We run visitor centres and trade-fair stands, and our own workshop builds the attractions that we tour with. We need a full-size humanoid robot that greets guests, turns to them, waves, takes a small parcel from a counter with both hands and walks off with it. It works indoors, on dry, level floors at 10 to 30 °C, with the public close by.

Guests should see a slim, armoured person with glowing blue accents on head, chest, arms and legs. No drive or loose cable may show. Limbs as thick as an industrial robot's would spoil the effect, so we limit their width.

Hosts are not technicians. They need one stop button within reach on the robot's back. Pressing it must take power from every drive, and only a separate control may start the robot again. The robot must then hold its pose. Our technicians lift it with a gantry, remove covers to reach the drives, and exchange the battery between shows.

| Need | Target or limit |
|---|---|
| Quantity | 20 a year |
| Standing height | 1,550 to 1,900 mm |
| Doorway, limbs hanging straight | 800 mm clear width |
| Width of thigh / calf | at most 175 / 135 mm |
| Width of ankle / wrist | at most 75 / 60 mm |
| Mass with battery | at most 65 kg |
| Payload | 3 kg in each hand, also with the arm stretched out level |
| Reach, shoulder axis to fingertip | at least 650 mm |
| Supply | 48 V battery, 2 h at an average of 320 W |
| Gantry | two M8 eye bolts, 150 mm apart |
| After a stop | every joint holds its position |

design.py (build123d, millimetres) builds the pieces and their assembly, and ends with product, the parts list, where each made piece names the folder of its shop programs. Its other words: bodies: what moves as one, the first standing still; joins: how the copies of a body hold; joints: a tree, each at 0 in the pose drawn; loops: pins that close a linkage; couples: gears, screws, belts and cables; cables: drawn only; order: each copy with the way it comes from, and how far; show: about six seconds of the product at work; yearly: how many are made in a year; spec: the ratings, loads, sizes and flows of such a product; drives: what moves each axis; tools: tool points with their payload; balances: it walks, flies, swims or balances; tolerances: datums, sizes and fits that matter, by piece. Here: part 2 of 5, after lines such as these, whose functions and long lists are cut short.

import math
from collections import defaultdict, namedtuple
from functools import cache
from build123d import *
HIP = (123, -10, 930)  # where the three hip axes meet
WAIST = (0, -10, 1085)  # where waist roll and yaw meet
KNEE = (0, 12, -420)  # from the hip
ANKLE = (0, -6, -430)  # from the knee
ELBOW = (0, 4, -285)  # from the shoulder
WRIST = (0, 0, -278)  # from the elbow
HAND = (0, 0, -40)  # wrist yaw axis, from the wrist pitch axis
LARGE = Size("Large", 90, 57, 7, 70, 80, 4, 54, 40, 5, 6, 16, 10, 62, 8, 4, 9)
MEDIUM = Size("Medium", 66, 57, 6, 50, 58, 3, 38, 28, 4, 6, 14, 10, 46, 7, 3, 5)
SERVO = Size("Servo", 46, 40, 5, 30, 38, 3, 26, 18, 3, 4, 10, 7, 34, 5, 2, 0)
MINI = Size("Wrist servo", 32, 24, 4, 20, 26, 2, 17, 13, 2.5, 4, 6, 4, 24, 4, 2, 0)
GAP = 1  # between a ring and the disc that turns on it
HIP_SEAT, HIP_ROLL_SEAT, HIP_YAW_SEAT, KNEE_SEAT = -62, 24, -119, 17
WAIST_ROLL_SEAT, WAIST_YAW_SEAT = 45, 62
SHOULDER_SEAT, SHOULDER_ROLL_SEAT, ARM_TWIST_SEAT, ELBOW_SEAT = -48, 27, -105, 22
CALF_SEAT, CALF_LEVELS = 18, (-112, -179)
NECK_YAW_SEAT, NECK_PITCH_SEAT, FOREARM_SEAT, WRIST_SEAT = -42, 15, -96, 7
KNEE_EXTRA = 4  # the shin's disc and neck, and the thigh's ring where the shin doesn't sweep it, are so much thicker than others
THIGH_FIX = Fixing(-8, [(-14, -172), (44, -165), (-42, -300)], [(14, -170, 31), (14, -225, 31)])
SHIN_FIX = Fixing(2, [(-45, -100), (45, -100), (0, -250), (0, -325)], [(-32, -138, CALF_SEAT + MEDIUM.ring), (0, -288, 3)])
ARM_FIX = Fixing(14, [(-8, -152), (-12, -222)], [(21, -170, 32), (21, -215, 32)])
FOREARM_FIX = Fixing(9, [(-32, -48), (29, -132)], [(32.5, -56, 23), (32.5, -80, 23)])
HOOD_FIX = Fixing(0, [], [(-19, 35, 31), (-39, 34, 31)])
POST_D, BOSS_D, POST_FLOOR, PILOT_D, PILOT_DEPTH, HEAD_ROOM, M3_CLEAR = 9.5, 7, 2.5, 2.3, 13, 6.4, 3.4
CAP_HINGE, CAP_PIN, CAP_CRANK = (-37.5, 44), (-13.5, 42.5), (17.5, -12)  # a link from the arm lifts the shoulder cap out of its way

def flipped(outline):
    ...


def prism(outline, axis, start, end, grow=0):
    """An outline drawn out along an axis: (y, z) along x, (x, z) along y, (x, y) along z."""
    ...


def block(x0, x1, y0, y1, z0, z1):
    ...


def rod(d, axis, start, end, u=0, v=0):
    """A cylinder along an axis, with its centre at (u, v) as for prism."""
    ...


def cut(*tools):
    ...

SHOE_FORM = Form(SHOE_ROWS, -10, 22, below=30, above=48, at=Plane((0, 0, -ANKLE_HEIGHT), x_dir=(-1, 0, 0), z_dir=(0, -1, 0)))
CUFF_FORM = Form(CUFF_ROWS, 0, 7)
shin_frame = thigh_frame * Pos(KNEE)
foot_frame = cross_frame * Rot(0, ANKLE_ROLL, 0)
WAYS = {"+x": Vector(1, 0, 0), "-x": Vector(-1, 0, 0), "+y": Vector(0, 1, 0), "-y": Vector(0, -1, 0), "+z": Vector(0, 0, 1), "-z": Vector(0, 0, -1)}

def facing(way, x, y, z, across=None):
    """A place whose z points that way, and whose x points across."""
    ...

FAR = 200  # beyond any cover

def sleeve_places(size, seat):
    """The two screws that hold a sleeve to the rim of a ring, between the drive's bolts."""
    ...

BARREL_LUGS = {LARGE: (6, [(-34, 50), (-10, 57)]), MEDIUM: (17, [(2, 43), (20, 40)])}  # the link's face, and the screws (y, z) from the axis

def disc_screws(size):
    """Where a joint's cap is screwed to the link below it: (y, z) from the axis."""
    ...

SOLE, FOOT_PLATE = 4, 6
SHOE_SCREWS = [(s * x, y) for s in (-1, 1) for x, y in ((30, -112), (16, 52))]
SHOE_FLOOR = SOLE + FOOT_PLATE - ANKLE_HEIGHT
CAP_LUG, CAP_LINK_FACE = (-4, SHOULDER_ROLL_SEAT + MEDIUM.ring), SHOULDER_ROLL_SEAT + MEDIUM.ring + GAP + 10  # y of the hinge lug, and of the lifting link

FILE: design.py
# ---------------------------------------------------------------- holes and screws
PITCH = {2: 0.4, 2.5: 0.45, 3: 0.5, 4: 0.7, 5: 0.8, 8: 1.25}
CLEAR = {2: 2.4, 2.5: 2.9, 3: M3_CLEAR, 4: 4.5, 5: 5.5}
HEAD_D = {2: 3.8, 2.5: 4.5, 3: 5.5, 4: 7, 5: 8.5}
SINK_D = {2: 4.2, 2.5: 5, 3: 6, 4: 7.5, 5: 9}
LEAD_IN, PRESS = 0.3, 0.02
# A hole: its mouth, with z pointing out; "drill", "ream", "tap", "sink" (a counterbore) or "bore"; blind ones end in the drill's point
Hole = namedtuple("Hole", "mouth kind d depth blind", defaults=(False,))


def tap_drill(hole):
    """Diameter and full depth of the drill that comes before a tap."""
    return round(hole.d - PITCH[hole.d], 2), hole.depth + (2.5 * PITCH[hole.d] if hole.blind else 0)


def drilled(holes):
    tools = []
    for hole in holes:
        d, depth = tap_drill(hole) if hole.kind == "tap" else (hole.d, hole.depth)
        r, lead = hole.d / 2, LEAD_IN * (hole.kind == "bore")
        profile = [(0, 0), (r + lead, 0), (r, -lead), (r, -hole.depth), (d / 2, -hole.depth), (d / 2, -depth), (0, -depth - 0.3 * d * hole.blind)]
        tools.append(hole.mouth * turned(list(dict.fromkeys(profile))))
    cut(*tools)


def turned(profile):
    """A profile of (radius, z), turned about z."""
    return Solid.revolve(Face(Wire.make_polygon([(r, 0, z) for r, z in profile])), 360, Axis.Z)


def bolt_circle(d, count, z=0):
    """Evenly spaced places that leave x free for the dowel and the cable."""
    return [Rot(0, 0, (k + 0.5) * 360 / count) * Pos(d / 2, 0, z) for k in range(count)]


def screwed(mouth, m, thickness, sunk=True):
    return [Hole(mouth, "drill", CLEAR[m], thickness)] + [Hole(mouth, "sink", SINK_D[m], m)] * sunk


def ring_holes(size, seat, from_seat=True):
    """What a drive's case needs of the ring that it is screwed to; the pilot is bored from the seat where a tool reaches it."""
    dowel = [Hole(seat * Pos(size.case_circle / 2, 0, size.ring), "ream", size.dowel, size.ring)] if size.dowel else []
    return [Hole(seat * (Rot(180, 0, 0) if from_seat else Pos(0, 0, size.ring)), "bore", size.pilot, size.ring), *dowel,
            *[hole for spot in bolt_circle(size.case_circle, size.count, size.ring) for hole in screwed(seat * spot, size.case_m, size.ring)]]


def disc_holes(size, seat, thickness=0, sunk=True):
    """What a drive's output needs of the disc that it carries."""
    thickness = thickness or size.disc
    top = size.ring + GAP + thickness
    dowel = [Hole(seat * Pos(size.out_circle / 2, 0, top), "ream", size.dowel, thickness)] if size.dowel else []
    return [Hole(seat * Pos(0, 0, top), "ream", size.spigot, thickness), *dowel,
            *[hole for spot in bolt_circle(size.out_circle, size.count, top) for hole in screwed(seat * spot, size.out_m, thickness, sunk)]]


def cable_groove(size, seat, length, thickness=0, through=False):
    top = size.ring + GAP + (thickness or size.disc)
    floor, sky = (size.ring, top + 1) if through else (top - size.disc + 3, top + 20)
    return seat * block(-length, 0, -size.groove / 2, size.groove / 2, floor, sky).fuse(rod(size.groove, "z", floor, sky, -length))


def tapped(way, spots, m=3, depth=8, blind=True):
    return [Hole(facing(way, *spot), "tap", m, depth, blind) for spot in spots]


def dowelled(mouths, d, depth, pressed=False, blind=False):
    """Dowels are pressed into one piece, and slide into the other."""
    return [Hole(mouth, "ream", d - PRESS if pressed else d + PRESS, depth, blind) for mouth in mouths]


def anchor_holes(fixing, origin=(0, 0, 0), depth=7.5, blind=True):
    return tapped("+y", [Vector(x, y, z) - Vector(origin) for x, z, y in fixing.anchors], 3, depth, blind)


@cache
def screw(name):
    """A standard screw; the origin is under its head."""
    kind, size = name.split()
    d, length = map(float, size.lstrip("M").split("x"))
    with BuildPart() as part:
        if kind == "ISO4762":
            r, high = HEAD_D[d] / 2, d
            add(turned([(0, -length), (d * 0.38, -length), (d / 2, d * 0.12 - length), (d / 2, 0), (r, 0), (r, high * 0.9), (r * 0.9, high), (0, high)]))
        elif kind == "ISO7380":
            r, high = d * (0.95 if d < 6 else 0.875), d * 0.55
            add(turned([(0, -length), (d * 0.38, -length), (d / 2, d * 0.12 - length), (d / 2, 0), (r, 0), (r, high * 0.15), (r * 0.75, high * 0.7), (r * 0.5, high), (0, high)]))
        else:
            r, high = d * 0.95, d * 0.83
            add(turned([(0, -length), (d * 0.1, -length), (d / 2, d * 0.8 - length), (d / 2, 0), (r, 0), (r, high * 0.55), (r * 0.65, high), (0, high)]))
        with BuildSketch(Plane.XY.offset(high)):
            RegularPolygon(d * (0.46 if kind == "ISO4762" else 0.36), 6)
        extrude(amount=-high * 0.55, mode=Mode.SUBTRACT)
    return part.part


@cache
def dowel(d, length):
    with BuildPart() as pin:
        add(turned([(0, 0), (d * 0.4, 0), (d / 2, d / 10), (d / 2, length - d / 10), (d * 0.4, length), (0, length)]))
    return pin.part


def annulus(inner, outer, start, end):
    with BuildPart() as ring:
        add(turned([(inner / 2, start), (outer / 2, start), (outer / 2, end), (inner / 2, end)]))
    return ring.part


# ---------------------------------------------------------------- joint modules; both sizes share shaft, bearings, encoders and the driver's circuit
REDUCER_BACK, SHIELD_FACE, SHIELD_BACK, COVER_FLANGE = -15, -37.5, -40.5, 1.5
STATOR, STACK, ROTOR, HOUSING_FLOOR = (-36, -17.5), (-33, -19), (-32, -20), -17  # over the end turns; laminations and magnets; the rotor's hub
BEARING_BORE, BEARING_D, BEARING_WIDTH, BEARING_LIP, BEARING_FLOORS = 17, 26, 5, 23.5, (-17.5, -38.5)  # 6803
HUB_D, HUB_TOP, SHAFT_END_D, SHAFT_BORE, SHAFT_ENDS, ROTOR_SEAT = 32, -11.5, 16, 13, (-47.5, -5.8), 19.5
TUBE_D, TUBE_WALL, TUBE_END, TUBE_COLLAR, TUBE_THREAD, TUBE_PITCH = 12, 1, -54.8, 13, 5, 0.5  # screwed into the output, so that it comes out with its ring and frees the board
BRAKE_BORE, BRAKE_BACK, BRAKE_DISC_BACK, BOARD_FACE, BOARD_HOLE, BOARD_THICK = 30, -47.3, -46, -49, 13.4, 1.6
BOARD_TOP = BOARD_FACE - BOARD_THICK
BOARD_SCREW_TURNS, PHASE_TURNS, THERMISTOR_TURN, BRAKE_PADS = (90, 220, 320), (254, 270, 286), 136, (-8.6, 19.6)
RING_D, RING_GAP, READER_R = 29, 1.3, 11.24  # nonius rings of 32 and 31 pole pairs, from the board, and where their readers (iC-MU, 0.9 high) stand
# Behind the end shield: diameters of brake, board and its screws; radii of the motor's leads, of their pads, and of the pads of the outgoing lead;
# the trunk's socket (x of its mouth, its level, how far its plug stands out); the lights' socket (x of its mouth, y)
Rear = namedtuple("Rear", "brake_d board_d circle lead_r pad_r out_r socket lights")
REARS = {LARGE: Rear(68, 73, 62, 35.7, 34.5, 27, (30.5, -53.2, 11), (29, 11.5)), MEDIUM: Rear(46, 49.6, 40, 24.05, 22.8, 21, (22.8, -51.6, 3), (18.4, 12.6))}
OUT_PADS = {LARGE: (4.2, -4.2, 8.1, 1.05), MEDIUM: (3.9, -3.9, 7.5, 1.05)}  # places along the row of the outgoing lead's plus, minus, fused plus and CAN pair
SLEEVED, SLEEVED_SENSOR = {LARGE: 2.5, MEDIUM: 2}, 1.5  # the motor's leads, and its thermistor's pair, over their insulating sleeves
COVER_BACK, COVER_FLOOR, COVER_WALL, COVER_LIP, COVER_BORE, HOUSING_WALL = -55.7, 1.5, 1.2, (0.8, 1), 16, 7
COVER_NOTCH, COVER_SLOT = (15.5, 15.5), (9, 9.5)  # open over the sockets (from x, half width), and over the pads of the outgoing lead (length, half width)
GAP_PAD = (-12.5, 12.5, -20.2, -15.2)  # over the six transistors; it takes their heat to the cover and the housing
BEARING_SEAT, SLIDING_SEAT, JOURNAL = BEARING_D - PRESS, BEARING_D + PRESS, BEARING_BORE + PRESS / 2  # N7 in front, H8 behind, and k5 on the shaft
WASHER_GAP = 0.6  # a wave washer behind the rear bearing takes up the stack's tolerance and preloads both bearings; retaining compound then keeps the ring from creeping
SHAFT_FLAT, SHAFT_PLAY = 7.5, 0.03  # brake disc and reducer are driven by a flat, and set with retaining compound


def tie_places(size, z):
    return bolt_circle(size.d - HOUSING_WALL, 3, z)


def board_places(size, z, side=1):
    return [Rot(0, 0, side * turn) * Pos(REARS[size].circle / 2, 0, z) for turn in BOARD_SCREW_TURNS]


def lead_places(size, z, side=1):
    """Where the motor's three leads, and last its thermistor's, pass the end shield and the brake."""
    return [Rot(0, 0, side * turn) * Pos(REARS[size].lead_r, 0, z) for turn in (*PHASE_TURNS, THERMISTOR_TURN)]


def housing_profile(size):
    r, bore, floor = size.d / 2, size.d / 2 - HOUSING_WALL, BEARING_FLOORS[0]
    return [(BEARING_LIP / 2, HUB_TOP), (HUB_D / 2 - 0.5, HUB_TOP), (HUB_D / 2, HUB_TOP - 0.5), (HUB_D / 2, REDUCER_BACK), (r, REDUCER_BACK), (r, SHIELD_FACE),
            (bore + 0.4, SHIELD_FACE), (bore, SHIELD_FACE + 0.4), (bore, STATOR[1]), (bore - 2, STATOR[1]), (bore - 2, HOUSING_FLOOR), (BEARING_D / 2 + LEAD_IN, HOUSING_FLOOR),
            (BEARING_SEAT / 2, HOUSING_FLOOR + LEAD_IN), (BEARING_SEAT / 2, floor + BEARING_WIDTH), (BEARING_LIP / 2, floor + BEARING_WIDTH)]


def housing_holes(size):
    return [Hole(spot, "drill", M3_CLEAR, REDUCER_BACK - SHIELD_FACE) for spot in tie_places(size, REDUCER_BACK)]


def shield_profile(size):
    r, spigot, floor = size.d / 2, size.d / 2 - HOUSING_WALL - 0.015, BEARING_FLOORS[1]
    top, pilot, step = floor + BEARING_WIDTH, r - COVER_LIP[0] - 0.015, SHIELD_BACK + COVER_LIP[1] + 0.2
    return [(BEARING_LIP / 2, SHIELD_BACK), (pilot - LEAD_IN, SHIELD_BACK), (pilot, SHIELD_BACK + LEAD_IN), (pilot, step), (r, step), (r, SHIELD_FACE),
            (spigot, SHIELD_FACE), (spigot, SHIELD_FACE + 0.7), (spigot - LEAD_IN, SHIELD_FACE + 1), (15, SHIELD_FACE + 1),
            (15, top), (BEARING_D / 2 + LEAD_IN, top), (SLIDING_SEAT / 2, top - LEAD_IN), (SLIDING_SEAT / 2, floor - WASHER_GAP), (BEARING_LIP / 2, floor - WASHER_GAP)]


def shield_holes(size):
    return ([Hole(spot * Rot(180, 0, 0), "drill", M3_CLEAR, SHIELD_FACE - SHIELD_BACK) for spot in tie_places(size, SHIELD_BACK)]
            + [Hole(spot * Rot(180, 0, 0), "tap", 2, SHIELD_FACE + 1 - SHIELD_BACK) for spot in board_places(size, SHIELD_BACK)]
            + [Hole(spot * Rot(180, 0, 0), "drill", SLEEVED[size] + 0.3, SHIELD_FACE + 1 - SHIELD_BACK) for spot in lead_places(size, SHIELD_BACK)])


def cover_profile(size):
    """Its lip centres it on the end shield."""
    r, cup, back, floor = size.d / 2, size.d / 2 - HOUSING_WALL + 0.5, COVER_BACK, COVER_BACK + COVER_FLOOR
    pilot, lip = r - COVER_LIP[0], SHIELD_BACK + COVER_LIP[1]
    return [(COVER_BORE / 2, back), (cup - 0.8, back), (cup, back + 0.8), (cup, SHIELD_BACK - COVER_FLANGE), (r, SHIELD_BACK - COVER_FLANGE), (r, lip), (pilot, lip), (pilot, SHIELD_BACK),
            (cup - COVER_WALL, SHIELD_BACK), (cup - COVER_WALL, floor), (COVER_BORE / 2, floor)]


def cover_holes(size):
    return [Hole(spot * Rot(180, 0, 0), "drill", M3_CLEAR, COVER_FLANGE) for spot in tie_places(size, SHIELD_BACK - COVER_FLANGE)]


def shaft_flats(play=0):
    return [block(SHAFT_FLAT + play, FAR, -FAR, FAR, *span) for span in ((SHAFT_ENDS[0], SHIELD_BACK), (HUB_TOP + 0.5, SHAFT_ENDS[1]))]


def shaft_profile(stock=0):
    """stock: what is left on the journals for grinding."""
    (back, front), end, seat = SHAFT_ENDS, (SHAFT_END_D - SHAFT_PLAY) / 2, JOURNAL / 2 + stock
    near, far = BEARING_FLOORS[0], BEARING_FLOORS[1] + BEARING_WIDTH
    return [(SHAFT_BORE / 2, back), (end - LEAD_IN, back), (end, back + LEAD_IN), (end, SHIELD_BACK), (seat - 0.2, SHIELD_BACK), (seat, SHIELD_BACK + 0.4), (seat, far), (ROTOR_SEAT / 2, far),
            (ROTOR_SEAT / 2, ROTOR[1]), (10.5, ROTOR[1]), (10.5, near - 1), (ROTOR_SEAT / 2, near - 1), (ROTOR_SEAT / 2, near), (seat, near), (seat, HUB_TOP + 0.1), (seat - 0.2, HUB_TOP + 0.5),
            (end, HUB_TOP + 0.5), (end, front - LEAD_IN), (end - LEAD_IN, front), (SHAFT_BORE / 2, front)]


def lathe_piece(profile, holes=(), *tools):
    with BuildPart() as piece:
        with BuildSketch(Plane.XZ):
            with BuildLine():
                Polyline(*profile, close=True)
            make_face()
        revolve(axis=Axis.Z)
        if holes:
            drilled(holes)
        if tools:
            cut(*tools)
    return piece.part


def drive_cover(size):
    (start, half), (length, slot), pads = COVER_NOTCH, COVER_SLOT, -REARS[size].out_r
    with BuildPart() as cover:
        add(lathe_piece(cover_profile(size), cover_holes(size)))
        for window in (pad(start, size.d, -half, half, 3.2), pad(pads - 3, pads - 3 + length, -slot, slot, 3.2)):
            slab("z", COVER_BACK, BOARD_TOP + 0.2, window, Mode.SUBTRACT)
    return cover.part


def make_large_housing():
    return lathe_piece(housing_profile(LARGE), housing_holes(LARGE))


def make_medium_housing():
    return lathe_piece(housing_profile(MEDIUM), housing_holes(MEDIUM))


def make_large_end_shield():
    return lathe_piece(shield_profile(LARGE), shield_holes(LARGE))


def make_medium_end_shield():
    return lathe_piece(shield_profile(MEDIUM), shield_holes(MEDIUM))


def make_large_drive_cover():
    return drive_cover(LARGE)


def make_medium_drive_cover():
    return drive_cover(MEDIUM)


def make_rotor_shaft():
    return lathe_piece(shaft_profile(), (), *shaft_flats())


def tube_profile():
    bore, r, collar = TUBE_D / 2 - TUBE_WALL, (TUBE_D - PRESS) / 2, BOARD_TOP - RING_GAP
    return [(bore, TUBE_END), (r - LEAD_IN, TUBE_END), (r, TUBE_END + LEAD_IN), (r, collar), (TUBE_COLLAR / 2, collar), (TUBE_COLLAR / 2, collar + 1), (r, collar + 1),
            (r, TUBE_THREAD - LEAD_IN), (r - LEAD_IN, TUBE_THREAD), (bore, TUBE_THREAD)]


def make_cable_tube():
    """Carries the cables through the rotor, and the output's angle back to the driver; piloted in the output, and borne in the cover's bush."""
    return lathe_piece(tube_profile())


def bush_profile():
    seat, bore, mouth = COVER_BORE / 2 + 0.04, TUBE_D / 2 + 0.03, TUBE_D / 2 - TUBE_WALL - 0.1
    back, lip, floor = COVER_BACK - 0.3, TUBE_END - 0.3, COVER_BACK + COVER_FLOOR
    return [(mouth + 0.8, back), (seat - LEAD_IN, back), (seat, back + LEAD_IN), (seat, floor), (seat + 1, floor), (seat + 1, floor + 0.7), (bore + 0.2, floor + 0.7), (bore, floor + 0.5),
            (bore, lip), (mouth, lip), (mouth, lip - 0.1), (mouth + 0.25, back + 0.25)]


def make_cable_bush():
    """Bears the tube's end, and keeps the cables off it with a flared lip that stands still."""
    return lathe_piece(bush_profile())


def make_gap_pad():
    with BuildPart() as part:
        add(block(*GAP_PAD, COVER_BACK + COVER_FLOOR, BOARD_TOP))
    return part.part


def driver_board(size):
    rear = REARS[size]
    with BuildPart() as board:
        with BuildSketch():
            Circle(rear.board_d / 2)
            Circle(BOARD_HOLE / 2, mode=Mode.SUBTRACT)
            with Locations(*[Rot(0, 0, -turn) * Pos(rear.circle / 2, 0) for turn in BOARD_SCREW_TURNS]):  # its top looks to the rear
                Circle(1.1, mode=Mode.SUBTRACT)
            with Locations(*[Rot(0, 0, -turn) * Pos(rear.pad_r, 0) for turn in PHASE_TURNS]):
                Circle(0.75, mode=Mode.SUBTRACT)
            with Locations(*[(-rear.out_r, y) for y in OUT_PADS[size][:2]]):
                Circle(0.75 if size == LARGE else 0.6, mode=Mode.SUBTRACT)
        extrude(amount=BOARD_THICK)
    return board.part


def make_large_driver_board():
    return driver_board(LARGE)


def make_medium_driver_board():
    return driver_board(MEDIUM)


def case_threads(size):
    ties = [Hole(spot * Rot(180, 0, 0), "tap", 3, 9) for spot in tie_places(size, REDUCER_BACK)] if size.groove else []
    return [Hole(spot, "tap", size.case_m, 2 * size.case_m + 1) for spot in bolt_circle(size.case_circle, size.count)] + ties


def output_threads(size):
    return [Hole(spot, "tap", size.out_m, 10.5 if size.groove else 8.5) for spot in bolt_circle(size.out_circle, size.count, size.ring + GAP)]


def drive_case(size):
    """The fixed part of a reducer, with its crossed roller bearing and lip seal, or of a whole servo."""
    r, pilot, room = size.d / 2, size.pilot / 2 - 0.01, size.out_d / 2 + 0.1
    front = [(r, 0), (pilot, 0), (pilot, size.ring - 0.5), (pilot - 0.5, size.ring), (room, size.ring), (room, -5)]
    if size.groove:
        back = [(12.1, -5), (12.1, HUB_TOP + 0.2), (HUB_D / 2 + 0.02, HUB_TOP + 0.2), (HUB_D / 2 + 0.02, REDUCER_BACK), (r - 9.2, REDUCER_BACK), (r - 9.2, REDUCER_BACK + 0.78),
                (r - 7.8, REDUCER_BACK + 0.78), (r - 7.8, REDUCER_BACK), (r, REDUCER_BACK)]
    else:
        back = [(size.bore / 2, -5), (size.bore / 2, -size.length), (r - 2, -size.length), (r, 2 - size.length)]
    with BuildPart() as case:
        add(turned(front + back))
        if size.dowel:
            add(rod(size.dowel - 0.01, "z", 0, 2.5, size.case_circle / 2))
        drilled(case_threads(size))
    return case.part


def drive_output(size):
    r, face, spigot, bore = size.out_d / 2, size.ring + GAP, size.spigot / 2 - 0.01, size.bore / 2
    socket = [(bore, TUBE_THREAD), (TUBE_D / 2, TUBE_THREAD), (TUBE_D / 2, -4.6), (TUBE_D / 2 + LEAD_IN, -4.9)] if size.groove else [(bore, -4.9)]
    rise = 2.5 if size.groove else 1.5
    with BuildPart() as output:
        add(turned([(r, -4.9), (r, face), (spigot, face), (spigot, face + rise - 0.4), (spigot - 0.4, face + rise), (bore, face + rise), *socket]))
        if size.dowel:
            add(rod(size.dowel - 0.01, "z", face, face + 2.5, size.out_circle / 2))
        drilled(output_threads(size))
    return output.part


def driven_hub(d, start, end):
    with BuildPart() as hub:
        add(rod(d, "z", start, end))
        cut(rod(SHAFT_END_D, "z", start, end).cut(*shaft_flats(SHAFT_PLAY / 2)))
    return hub.part


def make_reducer_input():
    """It is borne in the reducer, and slides over the shaft's end, which stays 0.9 short of the output."""
    return driven_hub(24, HUB_TOP + 0.5, -5)


def make_wave_washer():
    """Drawn flat, and 0.2 into the bearing that it presses on; its free height is 1.2"""
    return annulus(22, BEARING_D - 0.3, -WASHER_GAP, 0.2)


ROTOR_D = {LARGE: 52, MEDIUM: 35}
ROTOR_HUB_D, ROTOR_RIM, ROTOR_WEB = 23, 4.5, 4  # the rim is the magnets and their back iron


def stator(size):
    """A laminated stack with its end turns."""
    r, bore, (back, front), (low, high) = size.d / 2 - HOUSING_WALL - 0.03, ROTOR_D[size] / 2 + 0.4, STATOR, STACK
    with BuildPart() as part:
        add(turned([(bore + 1, back), (r - 2, back), (r - 2, low), (r, low), (r, front), (bore + 1, front), (bore + 1, high), (bore, high), (bore, low), (bore + 1, low)]))
    return part.part


def rotor(size):
    """A rim of magnets, as long as the stack, on a web and a hub."""
    bore, hub, r, (back, front), (low, high) = (ROTOR_SEAT + 0.05) / 2, ROTOR_HUB_D / 2, ROTOR_D[size] / 2, ROTOR, STACK
    rim, under, over = r - ROTOR_RIM, (low + high - ROTOR_WEB) / 2, (low + high + ROTOR_WEB) / 2
    return lathe_piece([(bore, back), (hub, back), (hub, under), (rim, under), (rim, low), (r, low), (r, high), (rim, high), (rim, over), (hub, over), (hub, front), (bore, front)])


def brake_body(size):
    """Magnet, springs, armature and friction plate; the posts carry the driver board."""
    with BuildPart() as brake:
        add(annulus(BRAKE_BORE, REARS[size].brake_d, BRAKE_BACK, SHIELD_BACK))
        add([spot * rod(4.5, "z", BOARD_FACE, BRAKE_BACK) for spot in board_places(size, 0)])
        cut(*[spot * rod(2.2, "z", BOARD_FACE, SHIELD_BACK) for spot in board_places(size, 0)])
    return brake.part


def make_brake_disc():
    """The hub that drives the friction plate."""
    return driven_hub(BRAKE_BORE - 0.4, BRAKE_DISC_BACK, SHIELD_BACK - 0.3)


def make_rotor_encoder_ring():
    return annulus(SHAFT_END_D + 0.03, RING_D, BOARD_FACE + RING_GAP, BRAKE_DISC_BACK)


def make_output_encoder_ring():
    return annulus(TUBE_D + 0.03, RING_D, BOARD_TOP - RING_GAP - 1.3, BOARD_TOP - RING_GAP)


def o_ring(size):
    with BuildPart() as ring:
        Torus((size.d - 17) / 2, 0.5)
    return ring.part


# ---------------------------------------------------------------- links: milled aluminium
# Each drive's seat, in the frame of the link that holds its case; OUT: the same place in the frame of the link on its output
HIP_DRIVE, HIP_OUT_SEAT = facing("+x", HIP_SEAT, 0, 0), facing("+x", HIP_SEAT, 0, 0, "+y")
HIP_ROLL_DRIVE, HIP_ROLL_OUT = facing("+y", 0, HIP_ROLL_SEAT, 0, "-x"), facing("+y", 0, HIP_ROLL_SEAT, 0)
HIP_YAW_DRIVE, HIP_YAW_OUT = facing("-z", 0, 0, HIP_YAW_SEAT, "+y"), facing("-z", 0, 0, HIP_YAW_SEAT)
KNEE_DRIVE, KNEE_OUT = facing("+x", KNEE_SEAT, *KNEE[1:]), facing("+x", KNEE_SEAT, 0, 0)
CALF_DRIVES = [facing("+y", 0, CALF_SEAT, z) for z in CALF_LEVELS]
WAIST_ROLL_DRIVE, WAIST_ROLL_OUT = facing("+y", 0, WAIST_ROLL_SEAT, 0, "-z"), facing("+y", 0, WAIST_ROLL_SEAT, 0, "-z")
WAIST_YAW_DRIVE, WAIST_YAW_OUT = facing("-z", 0, 0, WAIST_YAW_SEAT, "+y"), facing("-z", 0, 0, WAIST_YAW_SEAT, "-y")
SHOULDER_DRIVE, SHOULDER_OUT = facing("+x", SHOULDER_SEAT, 0, 0), facing("+x", SHOULDER_SEAT, 0, 0, "+y")
SHOULDER_ROLL_DRIVE, SHOULDER_ROLL_OUT = facing("+y", 0, SHOULDER_ROLL_SEAT, 0, "-x"), facing("+y", 0, SHOULDER_ROLL_SEAT, 0)
ARM_TWIST_DRIVE, ARM_TWIST_OUT = facing("-z", 0, 0, ARM_TWIST_SEAT, "+y"), facing("-z", 0, 0, ARM_TWIST_SEAT)
ELBOW_DRIVE, ELBOW_OUT = facing("+x", ELBOW_SEAT, *ELBOW[1:]), facing("+x", ELBOW_SEAT, 0, 0)
FOREARM_DRIVE, FOREARM_OUT = facing("-z", 0, 0, FOREARM_SEAT), facing("-z", 0, 0, FOREARM_SEAT - WRIST[2], "-x")
HAND_DRIVE, HAND_OUT = facing("+x", WRIST_SEAT, *HAND[1:]), facing("+x", WRIST_SEAT, 0, 0)
NECK_YAW_DRIVE, NECK_PITCH_DRIVE = facing("+z", 0, 0, NECK_YAW_SEAT, "+y"), facing("+x", NECK_PITCH_SEAT, 0, 0)
PLANES = {"x": (Plane.YZ, 1), "y": (Plane.XZ, -1), "z": (Plane.XY, 1)}

def slab(axis, start, end, face, mode=Mode.ADD):
    """Extrudes a face, drawn as for prism, from start to end."""
    plane, way = PLANES[axis]
    extrude(plane.offset(way * start) * face, amount=abs(end - start), dir=WAYS[("+" if end > start else "-") + axis], mode=mode)


def tangent(point, centre, radius, hand):
    """Where a line from the point touches the circle."""
    away = Vector(*point) - Vector(*centre)
    turn = math.atan2(away.Y, away.X) + hand * math.acos(radius / away.length)
    return (centre[0] + radius * math.cos(turn), centre[1] + radius * math.sin(turn))


def keyhole(centre, d, *points):
    """A circle that runs out along tangents to a tail, whose corners are listed anticlockwise."""
    start, end = tangent(points[-1], centre, d / 2, 1), tangent(points[0], centre, d / 2, -1)
    with BuildSketch() as sketch:
        with BuildLine():
            Polyline(end, *points, start)
            TangentArc(start, end, tangent=Vector(*start) - Vector(*points[-1]))
        make_face()
    return sketch.sketch


def rounded(points, radius=0, circles=()):
    """A polygon and circles (centre, d) as one face; points (u, v, r) have that radius, the corners where they meet the circles have the other."""
    with BuildSketch() as sketch:
        with BuildLine():
            Polyline(*[p[:2] for p in points], close=True)
        make_face()
        for centre, d in circles:
            with Locations(centre):
                Circle(d / 2)
        listed = {tuple(p[:2]): p[2] if len(p) > 2 else 0 for p in points}
        spots = [(Vector(v), listed.get((round(v.X, 3), round(v.Y, 3)), radius)) for v in sketch.vertices()]
        for spot, r in spots:
            corner = sketch.vertices().sort_by_distance(spot)[0]
            ways = [e.tangent_at(0 if (e @ 0 - spot).length < 1e-4 else 1) for e in sketch.edges() if min((e @ 0 - spot).length, (e @ 1 - spot).length) < 1e-4]
            if r and len(ways) == 2 and abs(ways[0].dot(ways[1])) < 0.999:
                fillet(corner, r)
    return sketch.sketch


def pad(u0, u1, v0, v1, r):
    return rounded([(u0, v0, r), (u1, v0, r), (u1, v1, r), (u0, v1, r)])


def corner_bracket(size, seat, roll_seat, disc, tail):
    """A disc on the pitch drive and, square to it, a ring for the roll drive."""
    inner = seat + size.ring + GAP
    slab("x", inner, inner + size.disc, disc)
    slab("y", roll_seat, roll_seat + size.ring, keyhole((0, 0), size.d, *tail))


HOOD_SCREWS = [(x, y, way * z) for x, z, y in HOOD_FIX.anchors for way in (-1, 1)]  # above and below, so that it fits both hips
HIP_BRACKET_HOLES = disc_holes(LARGE, HIP_OUT_SEAT) + ring_holes(LARGE, HIP_ROLL_DRIVE) + tapped("+y", HOOD_SCREWS, 3, LARGE.ring, False)


def make_hip_bracket():
    inner, half, back = HIP_SEAT + LARGE.ring + GAP, 39, HIP_ROLL_SEAT + LARGE.ring
    with BuildPart() as bracket:
        disc = keyhole((0, 0), LARGE.disc_d - 2, (HIP_ROLL_SEAT, -half), (back, -half), (back, half), (HIP_ROLL_SEAT, half))
        corner_bracket(LARGE, HIP_SEAT, HIP_ROLL_SEAT, disc, [(inner + LARGE.disc, half), (inner, half), (inner, -half), (inner + LARGE.disc, -half)])
        cut(cable_groove(LARGE, HIP_OUT_SEAT, 40, through=True))
        drilled(HIP_BRACKET_HOLES)
    return bracket.part


SHOULDER_BRACKET_HOLES = disc_holes(MEDIUM, SHOULDER_OUT) + ring_holes(MEDIUM, SHOULDER_ROLL_DRIVE) + [Hole(facing("+y", CAP_HINGE[0], CAP_LUG[1], CAP_HINGE[1]), "drill", 4.1, CAP_LUG[1] - CAP_LUG[0])]


@cache
def make_left_shoulder_bracket():
    inner, half, top = SHOULDER_SEAT + MEDIUM.ring + GAP, MEDIUM.disc_d / 2, CAP_HINGE[1] + 4
    with BuildPart() as bracket:
        disc = rounded([(0, -half), (CAP_LUG[1], -half), (CAP_LUG[1], top), (CAP_LUG[0], top), (CAP_LUG[0], 0)], 5.5, [((0, 0), MEDIUM.disc_d)])
        corner_bracket(MEDIUM, SHOULDER_SEAT, SHOULDER_ROLL_SEAT, disc, [(inner + MEDIUM.disc, top), (inner, top), (inner, -half), (inner + MEDIUM.disc, -half)])
        cut(cable_groove(MEDIUM, SHOULDER_OUT, 30, through=True))
        drilled(SHOULDER_BRACKET_HOLES)
    return bracket.part


# A roll link's leg: thickness and radius of its hub, its half width, and the y and radius of its round back
Leg = namedtuple("Leg", "thickness hub half back round")
ROLL_LEGS = {LARGE: Leg(14, 26, 37, 61, 49), MEDIUM: Leg(CAP_LINK_FACE - SHOULDER_ROLL_SEAT - MEDIUM.ring - GAP, 24.5, 26, 47, 47)}
FOOT_EXTRA, LIMB_BOSS = 6, 7  # its ring is so much thicker than others; the limb's boss reaches up through it
BOSS_FILLET, LEAD_WINDOW = {LARGE: 6.1, MEDIUM: 5.1}, 14  # the window passes a plug


def deepened(holes, extra, sinks=True):
    """The same holes in thicker metal; the counterbores deepen too, or move out."""
    return [hole._replace(mouth=hole.mouth * Pos(0, 0, extra), depth=hole.depth + extra * (sinks or hole.kind != "sink")) for hole in holes]


def roll_link_holes(size, out, drive):
    return deepened(disc_holes(size, out), ROLL_LEGS[size].thickness - size.disc) + deepened(ring_holes(size, drive, False), FOOT_EXTRA, False)


def roll_foot(size, front, seat):
    """The ring of the twist drive."""
    leg = ROLL_LEGS[size]
    slab("z", seat - size.ring - FOOT_EXTRA, seat, keyhole((0, 0), size.d, (leg.half, front), (leg.half, leg.back), (-leg.half, leg.back), (-leg.half, front)))


def sleeve_holes(size, seat):
    return [Hole(mouth, "tap", 3, 4.5, True) for mouth in sleeve_places(size, seat)]


HIP_ROLL_LINK_HOLES = roll_link_holes(LARGE, HIP_ROLL_OUT, HIP_YAW_DRIVE) + sleeve_holes(LARGE, HIP_YAW_SEAT)
SHOULDER_ROLL_LINK_HOLES = (roll_link_holes(MEDIUM, SHOULDER_ROLL_OUT, ARM_TWIST_DRIVE) + sleeve_holes(MEDIUM, ARM_TWIST_SEAT)
                            + tapped("+y", [(way * CAP_CRANK[0], CAP_LINK_FACE, CAP_CRANK[1]) for way in (-1, 1)], 3, 7))


def make_hip_roll_link():
    """A deep, ribbed leg that hangs from the roll drive and passes behind the yaw drive."""
    leg, inner, seat, wall = ROLL_LEGS[LARGE], HIP_ROLL_SEAT + LARGE.ring + GAP, HIP_YAW_SEAT, LARGE.d / 2 + 1
    roof, plug = seat + LARGE.length + 11, seat - REARS[LARGE].socket[1]
    with BuildPart() as link:
        slab("y", inner, leg.back, keyhole((0, 0), 2 * leg.hub, (-leg.half, roof), (-leg.half, seat), (leg.half, seat), (leg.half, roof)))
        slab("x", -FAR, FAR, rounded([(inner + leg.thickness, FAR), (inner + leg.thickness, -26, 12), (leg.back, roof), (leg.back, FAR)]), Mode.SUBTRACT)
        slab("x", -FAR, FAR, rounded([(0, roof), (wall - 5.5, roof, 8.5), (wall - 5.5, seat), (0, seat)]), Mode.SUBTRACT)
        slab("y", inner, wall, pad(-29.5, 29.5, seat, roof - 14, 8.5), Mode.SUBTRACT)
        roll_foot(LARGE, wall - 5.5, seat)
        cut(block(-FAR, FAR, inner, FAR, -FAR, FAR).cut(rod(2 * leg.round, "z", -FAR, FAR, 0, leg.back - leg.round)), cable_groove(LARGE, HIP_ROLL_OUT, -plug, leg.thickness))
        slab("y", inner, FAR, pad(-6, 6, plug - 5, plug + 12, 4.2), Mode.SUBTRACT)
        drilled(HIP_ROLL_LINK_HOLES)
    return link.part


def make_shoulder_roll_link():
    """Its leg is deeper below the sweep of the cap's link; the flat plug passes a slot edgeways."""
    leg, inner, seat = ROLL_LEGS[MEDIUM], SHOULDER_ROLL_SEAT + MEDIUM.ring + GAP, ARM_TWIST_SEAT
    step, slot = -28, seat - REARS[MEDIUM].socket[1]
    with BuildPart() as link:
        slab("y", inner, leg.back, keyhole((0, 0), 2 * leg.hub, (-leg.half, step), (-leg.half, seat), (leg.half, seat), (leg.half, step)))
        roll_foot(MEDIUM, inner, seat)
        cut(block(-FAR, FAR, 0, FAR, -FAR, step - 12).cut(rod(2 * leg.round, "z", -FAR, FAR)), block(-FAR, FAR, CAP_LINK_FACE, FAR, step, FAR))
        cut(cable_groove(MEDIUM, SHOULDER_ROLL_OUT, -slot, leg.thickness), cable_groove(MEDIUM, Pos(0, 0, slot + LEAD_WINDOW) * SHOULDER_ROLL_OUT, LEAD_WINDOW, 20, True),
            rod(MEDIUM.groove, "y", inner, FAR, 0, slot + LEAD_WINDOW))
        drilled(SHOULDER_ROLL_LINK_HOLES)
    return link.part


def barrel_screws(size, joint):
    face, spots = BARREL_LUGS[size]
    return [(face, joint[1] + y, joint[2] + z) for y, z in spots]


def limb_link(size, out, drive, joint, outline, pocket, windows, web, plate, holes, extra=0, relief=()):
    """A channel under the twist drive's output, which ends in the ring of the knee or elbow drive."""
    top, seat, flange = out.position.Z - size.ring - GAP - LIMB_BOSS, drive.position.X, BARREL_LUGS[size][0]
    outer = seat + size.ring + extra
    with BuildPart() as link:
        slab("x", flange, outer, rounded([(outline[0][0], top), *outline, (outline[-1][0], top)], 9, [(joint[1:], size.d)]))
        add(block(plate, flange, outline[0][0], outline[-1][0], top - size.disc, top))
        half = size.pilot * 0.34
        add(block(-half, half, outline[0][0], outline[-1][0], top, top + LIMB_BOSS))
        for span in ((-FAR, -half), (half, FAR)):
            slab("x", -half, half, pad(*span, top, FAR, BOSS_FILLET[size]), Mode.SUBTRACT)
        cut(rod(size.d + 9, "x", -FAR, seat, *joint[1:]))
        slab("x", flange, outer - web, rounded(pocket), Mode.SUBTRACT)
        for window in windows:
            slab("x", flange, outer, pad(*window, 7), Mode.SUBTRACT)
        if relief:
            slab("x", seat + size.ring, outer, Pos(*joint[1:]) * rounded(relief), Mode.SUBTRACT)
        drilled(holes)
    return link.part


KNEE_RELIEF = [(0, 0), (-10, 36, 8.5), (19, 60), (60, 60), (60, -60), (-60, -60), (-60, -22)]  # (y, z) from the knee: where the shin sweeps the thigh's ring
KNEE_LONG_SCREWS = 2  # so many of the ring's screws lie outside the relief
KNEE_PILOT, KNEE_DOWEL, *KNEE_SCREW_HOLES = ring_holes(LARGE, KNEE_DRIVE)
KNEE_RING_HOLES = [KNEE_PILOT._replace(depth=LARGE.ring + KNEE_EXTRA), KNEE_DOWEL,
                   *deepened(KNEE_SCREW_HOLES[:2 * KNEE_LONG_SCREWS], KNEE_EXTRA, False), *KNEE_SCREW_HOLES[2 * KNEE_LONG_SCREWS:]]
THIGH_LINK_HOLES = (disc_holes(LARGE, HIP_YAW_OUT, LARGE.disc + LIMB_BOSS, False) + KNEE_RING_HOLES + anchor_holes(THIGH_FIX, depth=6, blind=False)
                    + tapped("-x", barrel_screws(LARGE, KNEE), 3, 7.5))
ARM_LINK_HOLES = (disc_holes(MEDIUM, ARM_TWIST_OUT, MEDIUM.disc + LIMB_BOSS, False) + ring_holes(MEDIUM, ELBOW_DRIVE) + anchor_holes(ARM_FIX, depth=6, blind=False)
                  + tapped("-x", barrel_screws(MEDIUM, ELBOW), 3, 11, False))


@cache
def make_left_thigh_link():
    return limb_link(LARGE, HIP_YAW_OUT, KNEE_DRIVE, KNEE, [(-31, KNEE[2]), (9, KNEE[2]), (9, -350, 60), (31, -250, 60)],
                     [(-25, -142, 6.5), (-25, -346, 6.5), (3.5, -346, 6.5), (25, -248, 50), (25, -142, 6.5)], [(-13, 13, -205, -160), (-13, 11, -270, -225), (-16, 2, -330, -290)], 5, -28, THIGH_LINK_HOLES,
                     KNEE_EXTRA, KNEE_RELIEF)


@cache
def make_left_upper_arm_link():
    return limb_link(MEDIUM, ARM_TWIST_OUT, ELBOW_DRIVE, ELBOW, [(-18, -172, 40), (1, -230, 40), (1, ELBOW[2]), (32, ELBOW[2]), (32, -160, 20), (19, -131, 20)],
                     [(-13, -126, 5.5), (-13, -171, 35), (6, -229, 5.5), (26, -229, 5.5), (26, -161, 14), (14, -135), (14, -126, 5.5)], [(-6, 12, -176, -146), (5, 21, -214, -186)], 4, -20, ARM_LINK_HOLES)


# Ankle: a cross between two forks, worked by two cranks in the calf
CROSS_PIN, BUSH_D, FORK_THICK, FORK_R, CROSS_HALF = 8, 10, 7, 9, (10, 14, 7)
CRANK_ARM, ROD_D, ROD_M, LOCK_NUT = 26, 11, 8, 4
EYE_D, EYE_WIDTH, BALL_D, BALL_REACH, ROD_END_LENGTH, ROD_END_THREAD = 22, 8, 15.9, 6, 42, 25  # rod end M8
ROD_END_REACH, HEEL_SPACER = 24, 2  # from the eye to the lock nut; room for the eye to tilt as the foot rolls
CRANK_BOSSES, CRANK_PIN = (13, 5.5), 24  # the long rod stands further off, to pass the lower crank; length of the hardened pin that is pressed into each
HEEL_PIN, HEEL_HALF = (31, 10.5), 8  # the rods' lower pins (y, z) from the ankle; half width of the foot's fork
HEEL_BALL = HEEL_HALF + HEEL_SPACER + BALL_REACH
AXLE_HALF = HEEL_BALL + BALL_REACH - 0.2  # shorter than the stack that its two screws squeeze
CRANK_FACE = CALF_SEAT + MEDIUM.ring + GAP + MEDIUM.disc
HEEL_RELIEF = (60, 36.5, 26)  # diameter, and (y, z) from the ankle, of the scallop that heel and rod ends swing into as the toes point down
SHIN_NECK = LARGE.disc + KNEE_EXTRA
SHIN_FACE = KNEE_SEAT + LARGE.ring + GAP + SHIN_NECK
SHIN_LINK_HOLES = (disc_holes(LARGE, KNEE_OUT, SHIN_NECK) + [hole for seat in CALF_DRIVES for hole in ring_holes(MEDIUM, seat)]
                   + tapped("+y", [(x, y, z) for x, z, y in SHIN_FIX.anchors[:1]], 3, MEDIUM.ring, False) + tapped("+y", [(x, y, z) for x, z, y in SHIN_FIX.anchors[1:]], 3, 7.5)
                   + tapped("+x", [(SHIN_FACE, *spot) for spot in disc_screws(LARGE)], 3, 6.5)
                   + [Hole(facing("+x", SHIN_FACE, 0, -53), "drill", LEAD_WINDOW, SHIN_NECK)]
                   + [Hole(facing("+x", CROSS_HALF[0] + 1 + FORK_THICK, *ANKLE[1:]), "ream", BUSH_D, 2 * (CROSS_HALF[0] + 1 + FORK_THICK))])


@cache
def make_left_shin_link():
    inner, back, gap, (_, y, z) = KNEE_SEAT + LARGE.ring + GAP, CALF_SEAT + MEDIUM.ring, CROSS_HALF[0] + 1, ANKLE
    outer, beam, (upper, lower) = SHIN_FACE, gap + FORK_THICK, CALF_LEVELS
    with BuildPart() as link:
        slab("y", y - FORK_R, back, rounded([(-outer, upper + 38, 4), (-outer, lower - 18, 30), (-beam, lower - 54, 30), (-beam, z - 10), (beam, z - 10), (beam, lower - 54, 30),
                                             (outer, lower - 18, 30), (outer, -50), (inner, -50), (inner, upper + 50, 12)]))
        slab("y", y - FORK_R, CALF_SEAT, rounded([(-33.5, -50), (-33.5, CALF_LEVELS[1]), (33.5, CALF_LEVELS[1]), (33.5, upper + 20, 9), (inner, upper + 32, 9), (inner, -50)],
                                                 0, [((0, CALF_LEVELS[1]), 67)]), Mode.SUBTRACT)
        slab("x", inner, outer, keyhole((0, 0), LARGE.disc_d - 6, (y - FORK_R, -66), (back, -66)))
        cut(block(-FAR, FAR, y + FORK_R, FAR, -500, lower - 42), Pos(ANKLE) * rod(HEEL_RELIEF[0], "x", -FAR, FAR, *HEEL_RELIEF[1:]))
        slab("y", -FAR, FAR, pad(-gap, gap, z - 30, z + 36, 5.5), Mode.SUBTRACT)
        for top, bottom in ((lower - 56, -276), (-300, -348), (-358, -384)):
            slab("y", -FAR, FAR, pad(-10, 10, bottom, top, 6.5), Mode.SUBTRACT)
        cut(block(-FAR, FAR, -FAR, FAR, -500, z).cut(rod(2 * FORK_R, "x", -FAR, FAR, y, z)), cable_groove(LARGE, KNEE_OUT, 53, SHIN_NECK))
        drilled(SHIN_LINK_HOLES)
    return link.part


CRANK_SEAT = Pos(0, 0, -MEDIUM.ring - GAP)


def crank_holes(boss):
    return disc_holes(MEDIUM, CRANK_SEAT) + dowelled([Pos(-CRANK_ARM, 0, MEDIUM.disc + boss)], ROD_M, MEDIUM.disc + boss, True)


def ankle_crank(boss):
    with BuildPart() as crank:
        slab("z", 0, MEDIUM.disc, keyhole((0, 0), 39, (-CRANK_ARM - 7.5, 5.5), (-CRANK_ARM - 7.5, -5.5)))
        add([rod(d, "z", MEDIUM.disc, MEDIUM.disc + high, -CRANK_ARM) for d, high in ((14, boss - 1.5), (10.5, boss))])  # stepped, so that the eye can tilt
        drilled(crank_holes(boss))
    return crank.part


def make_outer_crank():
    return ankle_crank(CRANK_BOSSES[0])


def make_inner_crank():
    return ankle_crank(CRANK_BOSSES[1])


CROSS_HOLES = [Hole(facing("+x", CROSS_HALF[0], 0, 0), "ream", CROSS_PIN - PRESS, 2 * CROSS_HALF[0]), Hole(facing("+y", 0, CROSS_HALF[1], 0), "ream", CROSS_PIN - PRESS, 2 * CROSS_HALF[1])]


def make_ankle_cross():
    with BuildPart() as cross:
        slab("z", -CROSS_HALF[2], CROSS_HALF[2], pad(0.05 - CROSS_HALF[0], CROSS_HALF[0] - 0.05, 0.05 - CROSS_HALF[1], CROSS_HALF[1] - 0.05, 3))
        drilled(CROSS_HOLES)
    return cross.part


FORK_SCREWS, FORK_DOWELS = [(s * 16, y) for s in (-1, 1) for y in (-22, 32)], [(-16, -10), (16, 20)]
HEEL_BOSS = 8.5  # radius of the metal round the heel axle
FOOT_FORK_HOLES = ([Hole(facing("+y", 0, HEEL_PIN[0] + HEEL_BOSS, 0), "ream", BUSH_D, HEEL_PIN[0] + HEEL_BOSS + CROSS_HALF[1] + 1 + FORK_THICK)]
                   + dowelled([facing("+x", HEEL_HALF, *HEEL_PIN)], ROD_M, 2 * HEEL_HALF, True) + tapped("-z", [(x, y, SHOE_FLOOR) for x, y in FORK_SCREWS], 5, 9, False)
                   + dowelled([facing("-z", x, y, SHOE_FLOOR) for x, y in FORK_DOWELS], 5, 9, True))


def make_foot_fork():
    gap, rear, top = CROSS_HALF[1] + 1, HEEL_PIN[0] + HEEL_BOSS, HEEL_PIN[1] + HEEL_BOSS
    with BuildPart() as fork:
        slab("x", -HEEL_HALF, HEEL_HALF, rounded([(-30, SHOE_FLOOR), (40, SHOE_FLOOR), (40, SHOE_FLOOR + 9), (rear, -30, 30), (rear, top, 8), (gap + 3, top, 6), (gap, 8), (gap, -24, 6.5), (-gap, -24, 6.5),
                                                  (-gap, 8), (-gap - FORK_THICK, 8), (-gap - FORK_THICK, -30, 30), (-30, SHOE_FLOOR + 9)]))
        add(block(-22, 22, -30, 40, SHOE_FLOOR, SHOE_FLOOR + 9))
        slab("x", -HEEL_HALF, HEEL_HALF, pad(-14, 24, -62, -35, 8), Mode.SUBTRACT)
        drilled(FOOT_FORK_HOLES)
    return fork.part


def footprint(thickness, holes, grow=0):
    half = [(row[2], -row[0]) for row in SHOE_FORM.rows]
    with BuildPart() as plate:
        add(prism(half + flipped(half)[::-1], "z", 0, thickness, grow))
        drilled(holes)
    return plate.part


def plain_holes(thickness, *sizes):
    return [Hole(Pos(x, y, thickness), "drill", d, thickness) for spots, d in sizes for x, y in spots]


FOOT_PLATE_HOLES = (plain_holes(FOOT_PLATE, (FORK_SCREWS, CLEAR[5]), (SHOE_SCREWS, M3_CLEAR), ([(0, -110)], 24), ([(0, -145)], 30))
                    + dowelled([Pos(x, y, FOOT_PLATE) for x, y in FORK_DOWELS], 5, FOOT_PLATE))


def make_foot_plate():
    return footprint(FOOT_PLATE, FOOT_PLATE_HOLES, 0.5)


def make_sole():
    return footprint(SOLE, plain_holes(SOLE, (FORK_SCREWS, 11), (SHOE_SCREWS, 7)), 1)


def crank_place(k, turn):
    """Crank k, turned up from level; the upper one points outward, the lower one inward."""
    return shin_frame * Pos(0, CRANK_FACE - MEDIUM.disc, CALF_LEVELS[k]) * Rot(0, turn * (1 if k else -1), 0) * facing("+y", 0, 0, 0, "+x" if k else "-x")


def rod_ends(k, turn):
    return (crank_place(k, turn) * Pos(-CRANK_ARM, 0, MEDIUM.disc + CRANK_BOSSES[k] + BALL_REACH)).position, (foot_frame * Pos(HEEL_BALL * (-1 if k else 1), *HEEL_PIN)).position


ROD_CENTRES = [314, 247]
ROD_LENGTHS = [centres - 2 * (ROD_END_REACH + LOCK_NUT) for centres in ROD_CENTRES]  # between the lock nuts


def crank_angle(k):
    low, high = -45, 45
    for _ in range(40):
        top, foot = rod_ends(k, turn := (low + high) / 2)
        low, high = (low, turn) if (top - foot).length > ROD_CENTRES[k] else (turn, high)
    return turn


def rod_holes(length):
    depth = ROD_END_LENGTH - ROD_END_REACH
    return tapped("+z", [(0, 0, length)], ROD_M, depth) + tapped("-z", [(0, 0, 0)], ROD_M, depth)


def ankle_rod(length):
    with BuildPart() as bar:
        Cylinder(ROD_D / 2, length, align=(Align.CENTER, Align.CENTER, Align.MIN))
        drilled(rod_holes(length))
    return bar.part


def make_long_ankle_rod():
    return ankle_rod(ROD_LENGTHS[0])


def make_short_ankle_rod():
    return ankle_rod(ROD_LENGTHS[1])


def make_rod_end():
    """Its eye lies about z, its shank points to -x."""
    with BuildPart() as end:
        Cylinder(EYE_D / 2, EYE_WIDTH)
        add(rod(ROD_M, "x", 1 - EYE_D / 2, -ROD_END_LENGTH))
        Sphere(BALL_D / 2 + 0.03, mode=Mode.SUBTRACT)
    return end.part


def make_rod_end_ball():
    with BuildPart() as part:
        Sphere(BALL_D / 2)
        Cylinder(BALL_D, 2 * BALL_REACH, mode=Mode.INTERSECT)
        Cylinder(ROD_M / 2 + 0.02, 2 * BALL_REACH, mode=Mode.SUBTRACT)
    return part.part


AXLE_THREADS = [hole for way in ("+z", "-z") for hole in tapped(way, [WAYS[way] * AXLE_HALF], 5, 8)]
PIN_THREAD = tapped("+z", [(0, 0, 0)], 5, 8)


def tapped_pin(start, end, holes):
    r = (ROD_M + PRESS / 2) / 2
    return lathe_piece([(0, start), (r - LEAD_IN, start), (r, start + LEAD_IN), (r, end - LEAD_IN), (r - LEAD_IN, end), (0, end)], holes)


def make_heel_axle():
    """Pressed into the fork; both rods pull on its plain, hardened shank."""
    return tapped_pin(-AXLE_HALF, AXLE_HALF, AXLE_THREADS)


def make_crank_pin():
    return tapped_pin(-CRANK_PIN, 0, PIN_THREAD)


def make_heel_spacer():
    return annulus(ROD_M + 0.05, 9.5, 0, HEEL_SPACER)


def make_lock_nut():
    with BuildPart() as nut:
        with BuildSketch():
            RegularPolygon(6.5, 6, major_radius=False)
            Circle(ROD_M / 2, mode=Mode.SUBTRACT)
        extrude(amount=LOCK_NUT)
    return nut.part


def make_ankle_bush():
    with BuildPart() as bush:
        add(turned([(4.02, -1), (6.5, -1), (6.5, 0), (BUSH_D / 2 + PRESS, 0), (BUSH_D / 2 + PRESS, FORK_THICK), (4.02, FORK_THICK)]))
    return bush.part


# Forearm and wrist
FOREARM_FACE = ELBOW_SEAT + MEDIUM.ring + GAP
FOREARM_LINK_HOLES = (disc_holes(MEDIUM, ELBOW_OUT) + ring_holes(SERVO, FOREARM_DRIVE, False) + anchor_holes(FOREARM_FIX)
                      + tapped("+x", [(FOREARM_FACE + MEDIUM.disc, *spot) for spot in disc_screws(MEDIUM)], 3, MEDIUM.disc, False)
                      + [Hole(facing("+x", FOREARM_FACE + MEDIUM.disc, 0, -45), "drill", 10, MEDIUM.disc)])


@cache
def make_left_forearm_link():
    half, foot, outer = MEDIUM.disc_d / 2, FOREARM_SEAT - SERVO.ring, FOREARM_FACE + MEDIUM.disc
    with BuildPart() as link:
        slab("x", FOREARM_FACE, outer, rounded([(half, 0), (-7, 0), (-7, -50, 20), (-14, -75, 20), (-14, foot), (half, foot)], 6, [((0, 0), MEDIUM.disc_d)]))
        slab("z", foot, FOREARM_SEAT, keyhole((0, 0), SERVO.d, (FOREARM_FACE, -14), (outer, -14), (outer, half)))
        cut(cable_groove(MEDIUM, ELBOW_OUT, 45))
        drilled(FOREARM_LINK_HOLES)
    return link.part


# The wrist is too slim for a rotary drive of its torque: a linear actuator lies in the yoke, and pitches the wrist link by a rod and a lever
YOKE_BACK, YOKE_HALF, YOKE_WEB, YOKE_WALL, YOKE_CORNER, CUFF_SCREW = 14, 15, 3, 2.5, 3.2, 27  # half its depth (x) and half its width (y)
YOKE_FLOOR, YOKE_GAP, YOKE_THROAT = YOKE_BACK - YOKE_WEB, YOKE_HALF - FORK_THICK, 16  # x of the web's inner face; half width and height of the fork's mouth
YOKE_NOTCH = [(-YOKE_BACK, 16), (0, 35, 8), (0, 57, 8), (-YOKE_BACK, 72)]  # (x, z): the clevis screw goes in here, and its head travels here
YOKE_LEAD, GROMMET = (5, 12), (5, 7)  # the trunk leaves through a grommet in the rear cheek, and crosses the pitch axis under the cuff
WRIST_LEVER, WRIST_HUB_D, WRIST_PIN, WRIST_EYE_D, WRIST_SLOT = (-17, -1), 18, 5, 9, 5.6  # the lever's pin (x, z) from the pitch axis
WRIST_HUB_HALF = YOKE_GAP - 1.1  # it runs between the flanges of the bushes
WRIST_ROD, WRIST_ROD_WIDTH, WRIST_ROD_THICK = 45, 6, 5
ACTUATOR, ACTUATOR_Z, ACTUATOR_SPIGOT = (30, 24), (72, 160), (8, 116)  # depth and width; its ends; diameter and height of the spigot that takes its thrust
ACTUATOR_SCREWS = [(way * 9, z) for way in (-1, 1) for z in (82, 150)]
RAM_X, RAM_D, RAM_LENGTH, RAM_STROKE = -11, 8, 65, (28.5, 60.5)  # the stroke's ends are heights of the clevis screw
CLEVIS, CLEVIS_SCREW = (10, 14, 11), (10, 4, 4)  # depth, width and height over its screw; the screw's shoulder, thread and thread length
WRIST_YOKE_HOLES = (disc_holes(SERVO, FOREARM_OUT, sunk=False)
                    + [Hole(facing("+y", 0, YOKE_HALF, 0), "ream", BUSH_D, 2 * YOKE_HALF), Hole(facing("+y", YOKE_LEAD[0], YOKE_HALF, YOKE_LEAD[1]), "ream", GROMMET[1], 2 * YOKE_HALF),
                       Hole(facing("-x", YOKE_FLOOR, 0, ACTUATOR_SPIGOT[1]), "ream", ACTUATOR_SPIGOT[0], YOKE_WEB)]
                    + [Hole(facing("-x", YOKE_FLOOR, y, z), "drill", M3_CLEAR, YOKE_WEB) for y, z in ACTUATOR_SCREWS]
                    + [hole for way in ("+y", "-y") for hole in tapped(way, [(0, WAYS[way].Y * YOKE_HALF, CUFF_SCREW)], 3, FORK_THICK, False)])  # in both cheeks, so that it fits both arms


def make_wrist_yoke():
    """A channel under the twist servo, which holds the pitch actuator and ends in the fork of the wrist."""
    top, inner = FOREARM_OUT.position.Z - SERVO.ring - GAP, YOKE_HALF - YOKE_WALL
    with BuildPart() as yoke:
        slab("y", -YOKE_HALF, YOKE_HALF, keyhole((0, 0), 2 * YOKE_BACK, (YOKE_BACK, top), (-YOKE_BACK, top)))
        slab("y", -FAR, FAR, rounded(YOKE_NOTCH), Mode.SUBTRACT)
        slab("x", -FAR, YOKE_FLOOR, pad(-inner, inner, ACTUATOR_Z[0] - 4, top - SERVO.disc, YOKE_CORNER), Mode.SUBTRACT)
        cut(block(-FAR, YOKE_FLOOR, -YOKE_GAP, YOKE_GAP, -FAR, ACTUATOR_Z[0]))
        slab("x", -FAR, FAR, pad(-YOKE_GAP, YOKE_GAP, -FAR, YOKE_THROAT, 6.5), Mode.SUBTRACT)
        drilled(WRIST_YOKE_HOLES)
    return yoke.part


def make_wrist_grommet():
    bore, r = GROMMET[0] / 2, GROMMET[1] / 2 + 0.03
    return lathe_piece([(bore + 0.5, 0), (r - 0.2, 0), (r, 0.5), (r, FORK_THICK), (bore + 0.5, FORK_THICK), (bore, FORK_THICK - 0.5), (bore, 0.5)])


WRIST_LINK_HOLES = (ring_holes(MINI, HAND_DRIVE) + dowelled([facing("+y", 0, WRIST_HUB_HALF, 0)], CROSS_PIN, 2 * WRIST_HUB_HALF, True)
                    + dowelled([facing("+y", WRIST_LEVER[0], WRIST_HUB_HALF, WRIST_LEVER[1])], WRIST_PIN, 2 * WRIST_HUB_HALF, True))


def wrist_lever(half, foot):
    """Hub and lever eye, on a neck that narrows to its foot."""
    hub, eye = WRIST_HUB_D / 2, WRIST_EYE_D / 2
    apex = [v * hub / (hub - eye) for v in WRIST_LEVER]
    back, crown = tangent((half, foot), (0, 0), hub, 1), tangent(apex, (0, 0), hub, -1)
    over, under = tangent(apex, WRIST_LEVER, eye, -1), tangent((-half, foot), WRIST_LEVER, eye, -1)
    with BuildSketch() as sketch:
        with BuildLine():
            Polyline(under, (-half, foot), (half, foot), back)
            RadiusArc(back, crown, -hub)
            Line(crown, over)
            TangentArc(over, under, tangent=Vector(*over) - Vector(*crown))
        make_face()
    return sketch.sketch


@cache
def make_left_wrist_link():
    """A forked lever over the ring of the yaw servo; the trunk lies on its rear."""
    half, rear, (low, high) = WRIST_SEAT + MINI.ring, MINI.d / 2, (HAND[2] + MINI.d / 2 + 1, -MINI.d / 2 - 1.5)
    with BuildPart() as link:
        slab("y", -WRIST_HUB_HALF, WRIST_HUB_HALF, wrist_lever(half, high))
        cut(block(-FAR, FAR, -WRIST_SLOT / 2, WRIST_SLOT / 2, WRIST_LEVER[1] - WRIST_EYE_D / 2 - GAP, FAR))
        add(block(-half, half, -half, rear, low, high))
        slab("x", WRIST_SEAT, half, keyhole(HAND[1:], MINI.d, (rear, high), (-half, high), (-half, low)))
        drilled(WRIST_LINK_HOLES)
    return link.part


WRIST_ROD_HOLES = [Hole(Pos(x, 0, WRIST_ROD_THICK), "ream", WRIST_PIN + 0.03, WRIST_ROD_THICK) for x in (0, WRIST_ROD)]


def make_wrist_rod():
    """Bronze, so that its greased eyes run straight on their steel pins."""
    half = WRIST_ROD_WIDTH / 2
    with BuildPart() as link:
        slab("z", 0, WRIST_ROD_THICK, rounded([(0, -half), (WRIST_ROD, -half), (WRIST_ROD, half), (0, half)], 4, [((x, 0), WRIST_EYE_D) for x in (0, WRIST_ROD)]))
        drilled(WRIST_ROD_HOLES)
    return link.part


ACTUATOR_THREADS = tapped("+x", [(YOKE_FLOOR, y, z) for y, z in ACTUATOR_SCREWS], 3, 7, False)


def make_wrist_actuator_case():
    """Motor and driver lie beside the ball screw; the ram runs in a guide of its own."""
    (depth, width), (bottom, top), (spigot, level) = ACTUATOR, ACTUATOR_Z, ACTUATOR_SPIGOT
    front, half, r = YOKE_FLOOR - depth, width / 2, spigot / 2 - 0.01
    with BuildPart() as case:
        slab("z", bottom, top, rounded([(front, -half, 5), (YOKE_FLOOR, -half, 0.5), (YOKE_FLOOR, half, 0.5), (front, half, 5)]))
        add(facing("+x", YOKE_FLOOR, 0, level) * turned([(0, 0), (r, 0), (r, 2), (r - 0.5, 2.5), (0, 2.5)]))
        cut(rod(RAM_D + 0.06, "z", bottom, RAM_STROKE[1] + RAM_LENGTH, RAM_X))
        drilled(ACTUATOR_THREADS)
    return case.part


RAM_THREAD = tapped("-y", [(0, WRIST_SLOT / 2, 0)], CLEVIS_SCREW[1], (CLEVIS[1] - WRIST_SLOT) / 2, False)


def make_wrist_actuator_ram():
    depth, width, height = CLEVIS
    with BuildPart() as ram:
        slab("y", -width / 2, width / 2, keyhole((0, 0), depth, (depth / 2, height), (-depth / 2, height)))
        add(rod(RAM_D, "z", height, RAM_LENGTH))
        cut(block(-FAR, FAR, -WRIST_SLOT / 2, WRIST_SLOT / 2, -FAR, WRIST_EYE_D / 2 + GAP), rod(WRIST_PIN, "y", -FAR, 0))
        drilled(RAM_THREAD)
    return ram.part


def make_clevis_screw():
    (shoulder, m, length), r = CLEVIS_SCREW, WRIST_PIN / 2 - 0.01
    with BuildPart() as part:
        add(turned([(0, -length), (m / 2, -length), (m / 2, 0), (r, 0), (r, shoulder), (4, shoulder), (4, shoulder + 3), (0, shoulder + 3)]))
        with BuildSketch(Plane.XY.offset(shoulder + 3)):
            RegularPolygon(1.5, 6, major_radius=False)
        extrude(amount=-2, mode=Mode.SUBTRACT)
    return part.part


@cache
def make_wrist_cuff():
    with BuildPart() as cuff:
        add(CUFF_FORM.solid(0))
        cut(rod(46, "z", 4, FAR).cut(block(-9, 9, YOKE_HALF, FAR, 14, FAR)), block(-FAR, FAR, -17.6, 17.6, -FAR, 4.5))
        slab("y", YOKE_HALF, YOKE_HALF + POST_FLOOR, rounded([(-8, 16), (8, 16), (8, CUFF_SCREW + 5, 4), (-8, CUFF_SCREW + 5, 4)]))  # screwed to the yoke, under the forearm's shell
        cut(rod(M3_CLEAR, "y", 0, FAR, 0, CUFF_SCREW))
    return cuff.part


# Pelvis and waist
BLOCK_HALF, BLOCK_Y, BLOCK_Z = HIP[0] + HIP_SEAT, (HIP[1] - LARGE.d / 2, WAIST[1] + WAIST_ROLL_SEAT), (963, 1003)
HIP_PLATE_SCREWS = [(s * y, z) for s in (-1, 1) for y, z in ((39, 39), (39, 65), (12, 65))]  # (y, z) from the hip
WAIST_PLATE_SCREWS = [(s * 34, z) for s in (-1, 1) for z in (972, 994)]
HIP_PLATE_DOWELS, WAIST_PLATE_DOWELS = [(s * 39, 52) for s in (-1, 1)], [(s * 34, 983) for s in (-1, 1)]  # 6 x 14; they take the torque, the screws only clamp
IMU_PLACE = Pos(0, -40, BLOCK_Z[1])
# Bought units: size, and the distance between their two screws
UNITS = {"Inertial unit": (30, 22, 10, 22), "Motion computer": (84, 56, 24, 70), "Perception computer": (76, 50, 40, 60), "Contactor": (40, 34, 44, 28), "Converter": (76, 50, 26, 60),
         "Battery dock": (60, 20, 28, 46), "Head controller": (44, 22, 6, 36), "Safety relay": (82, 22.5, 90, 60), "Brake chopper": (82, 26, 70, 60)}
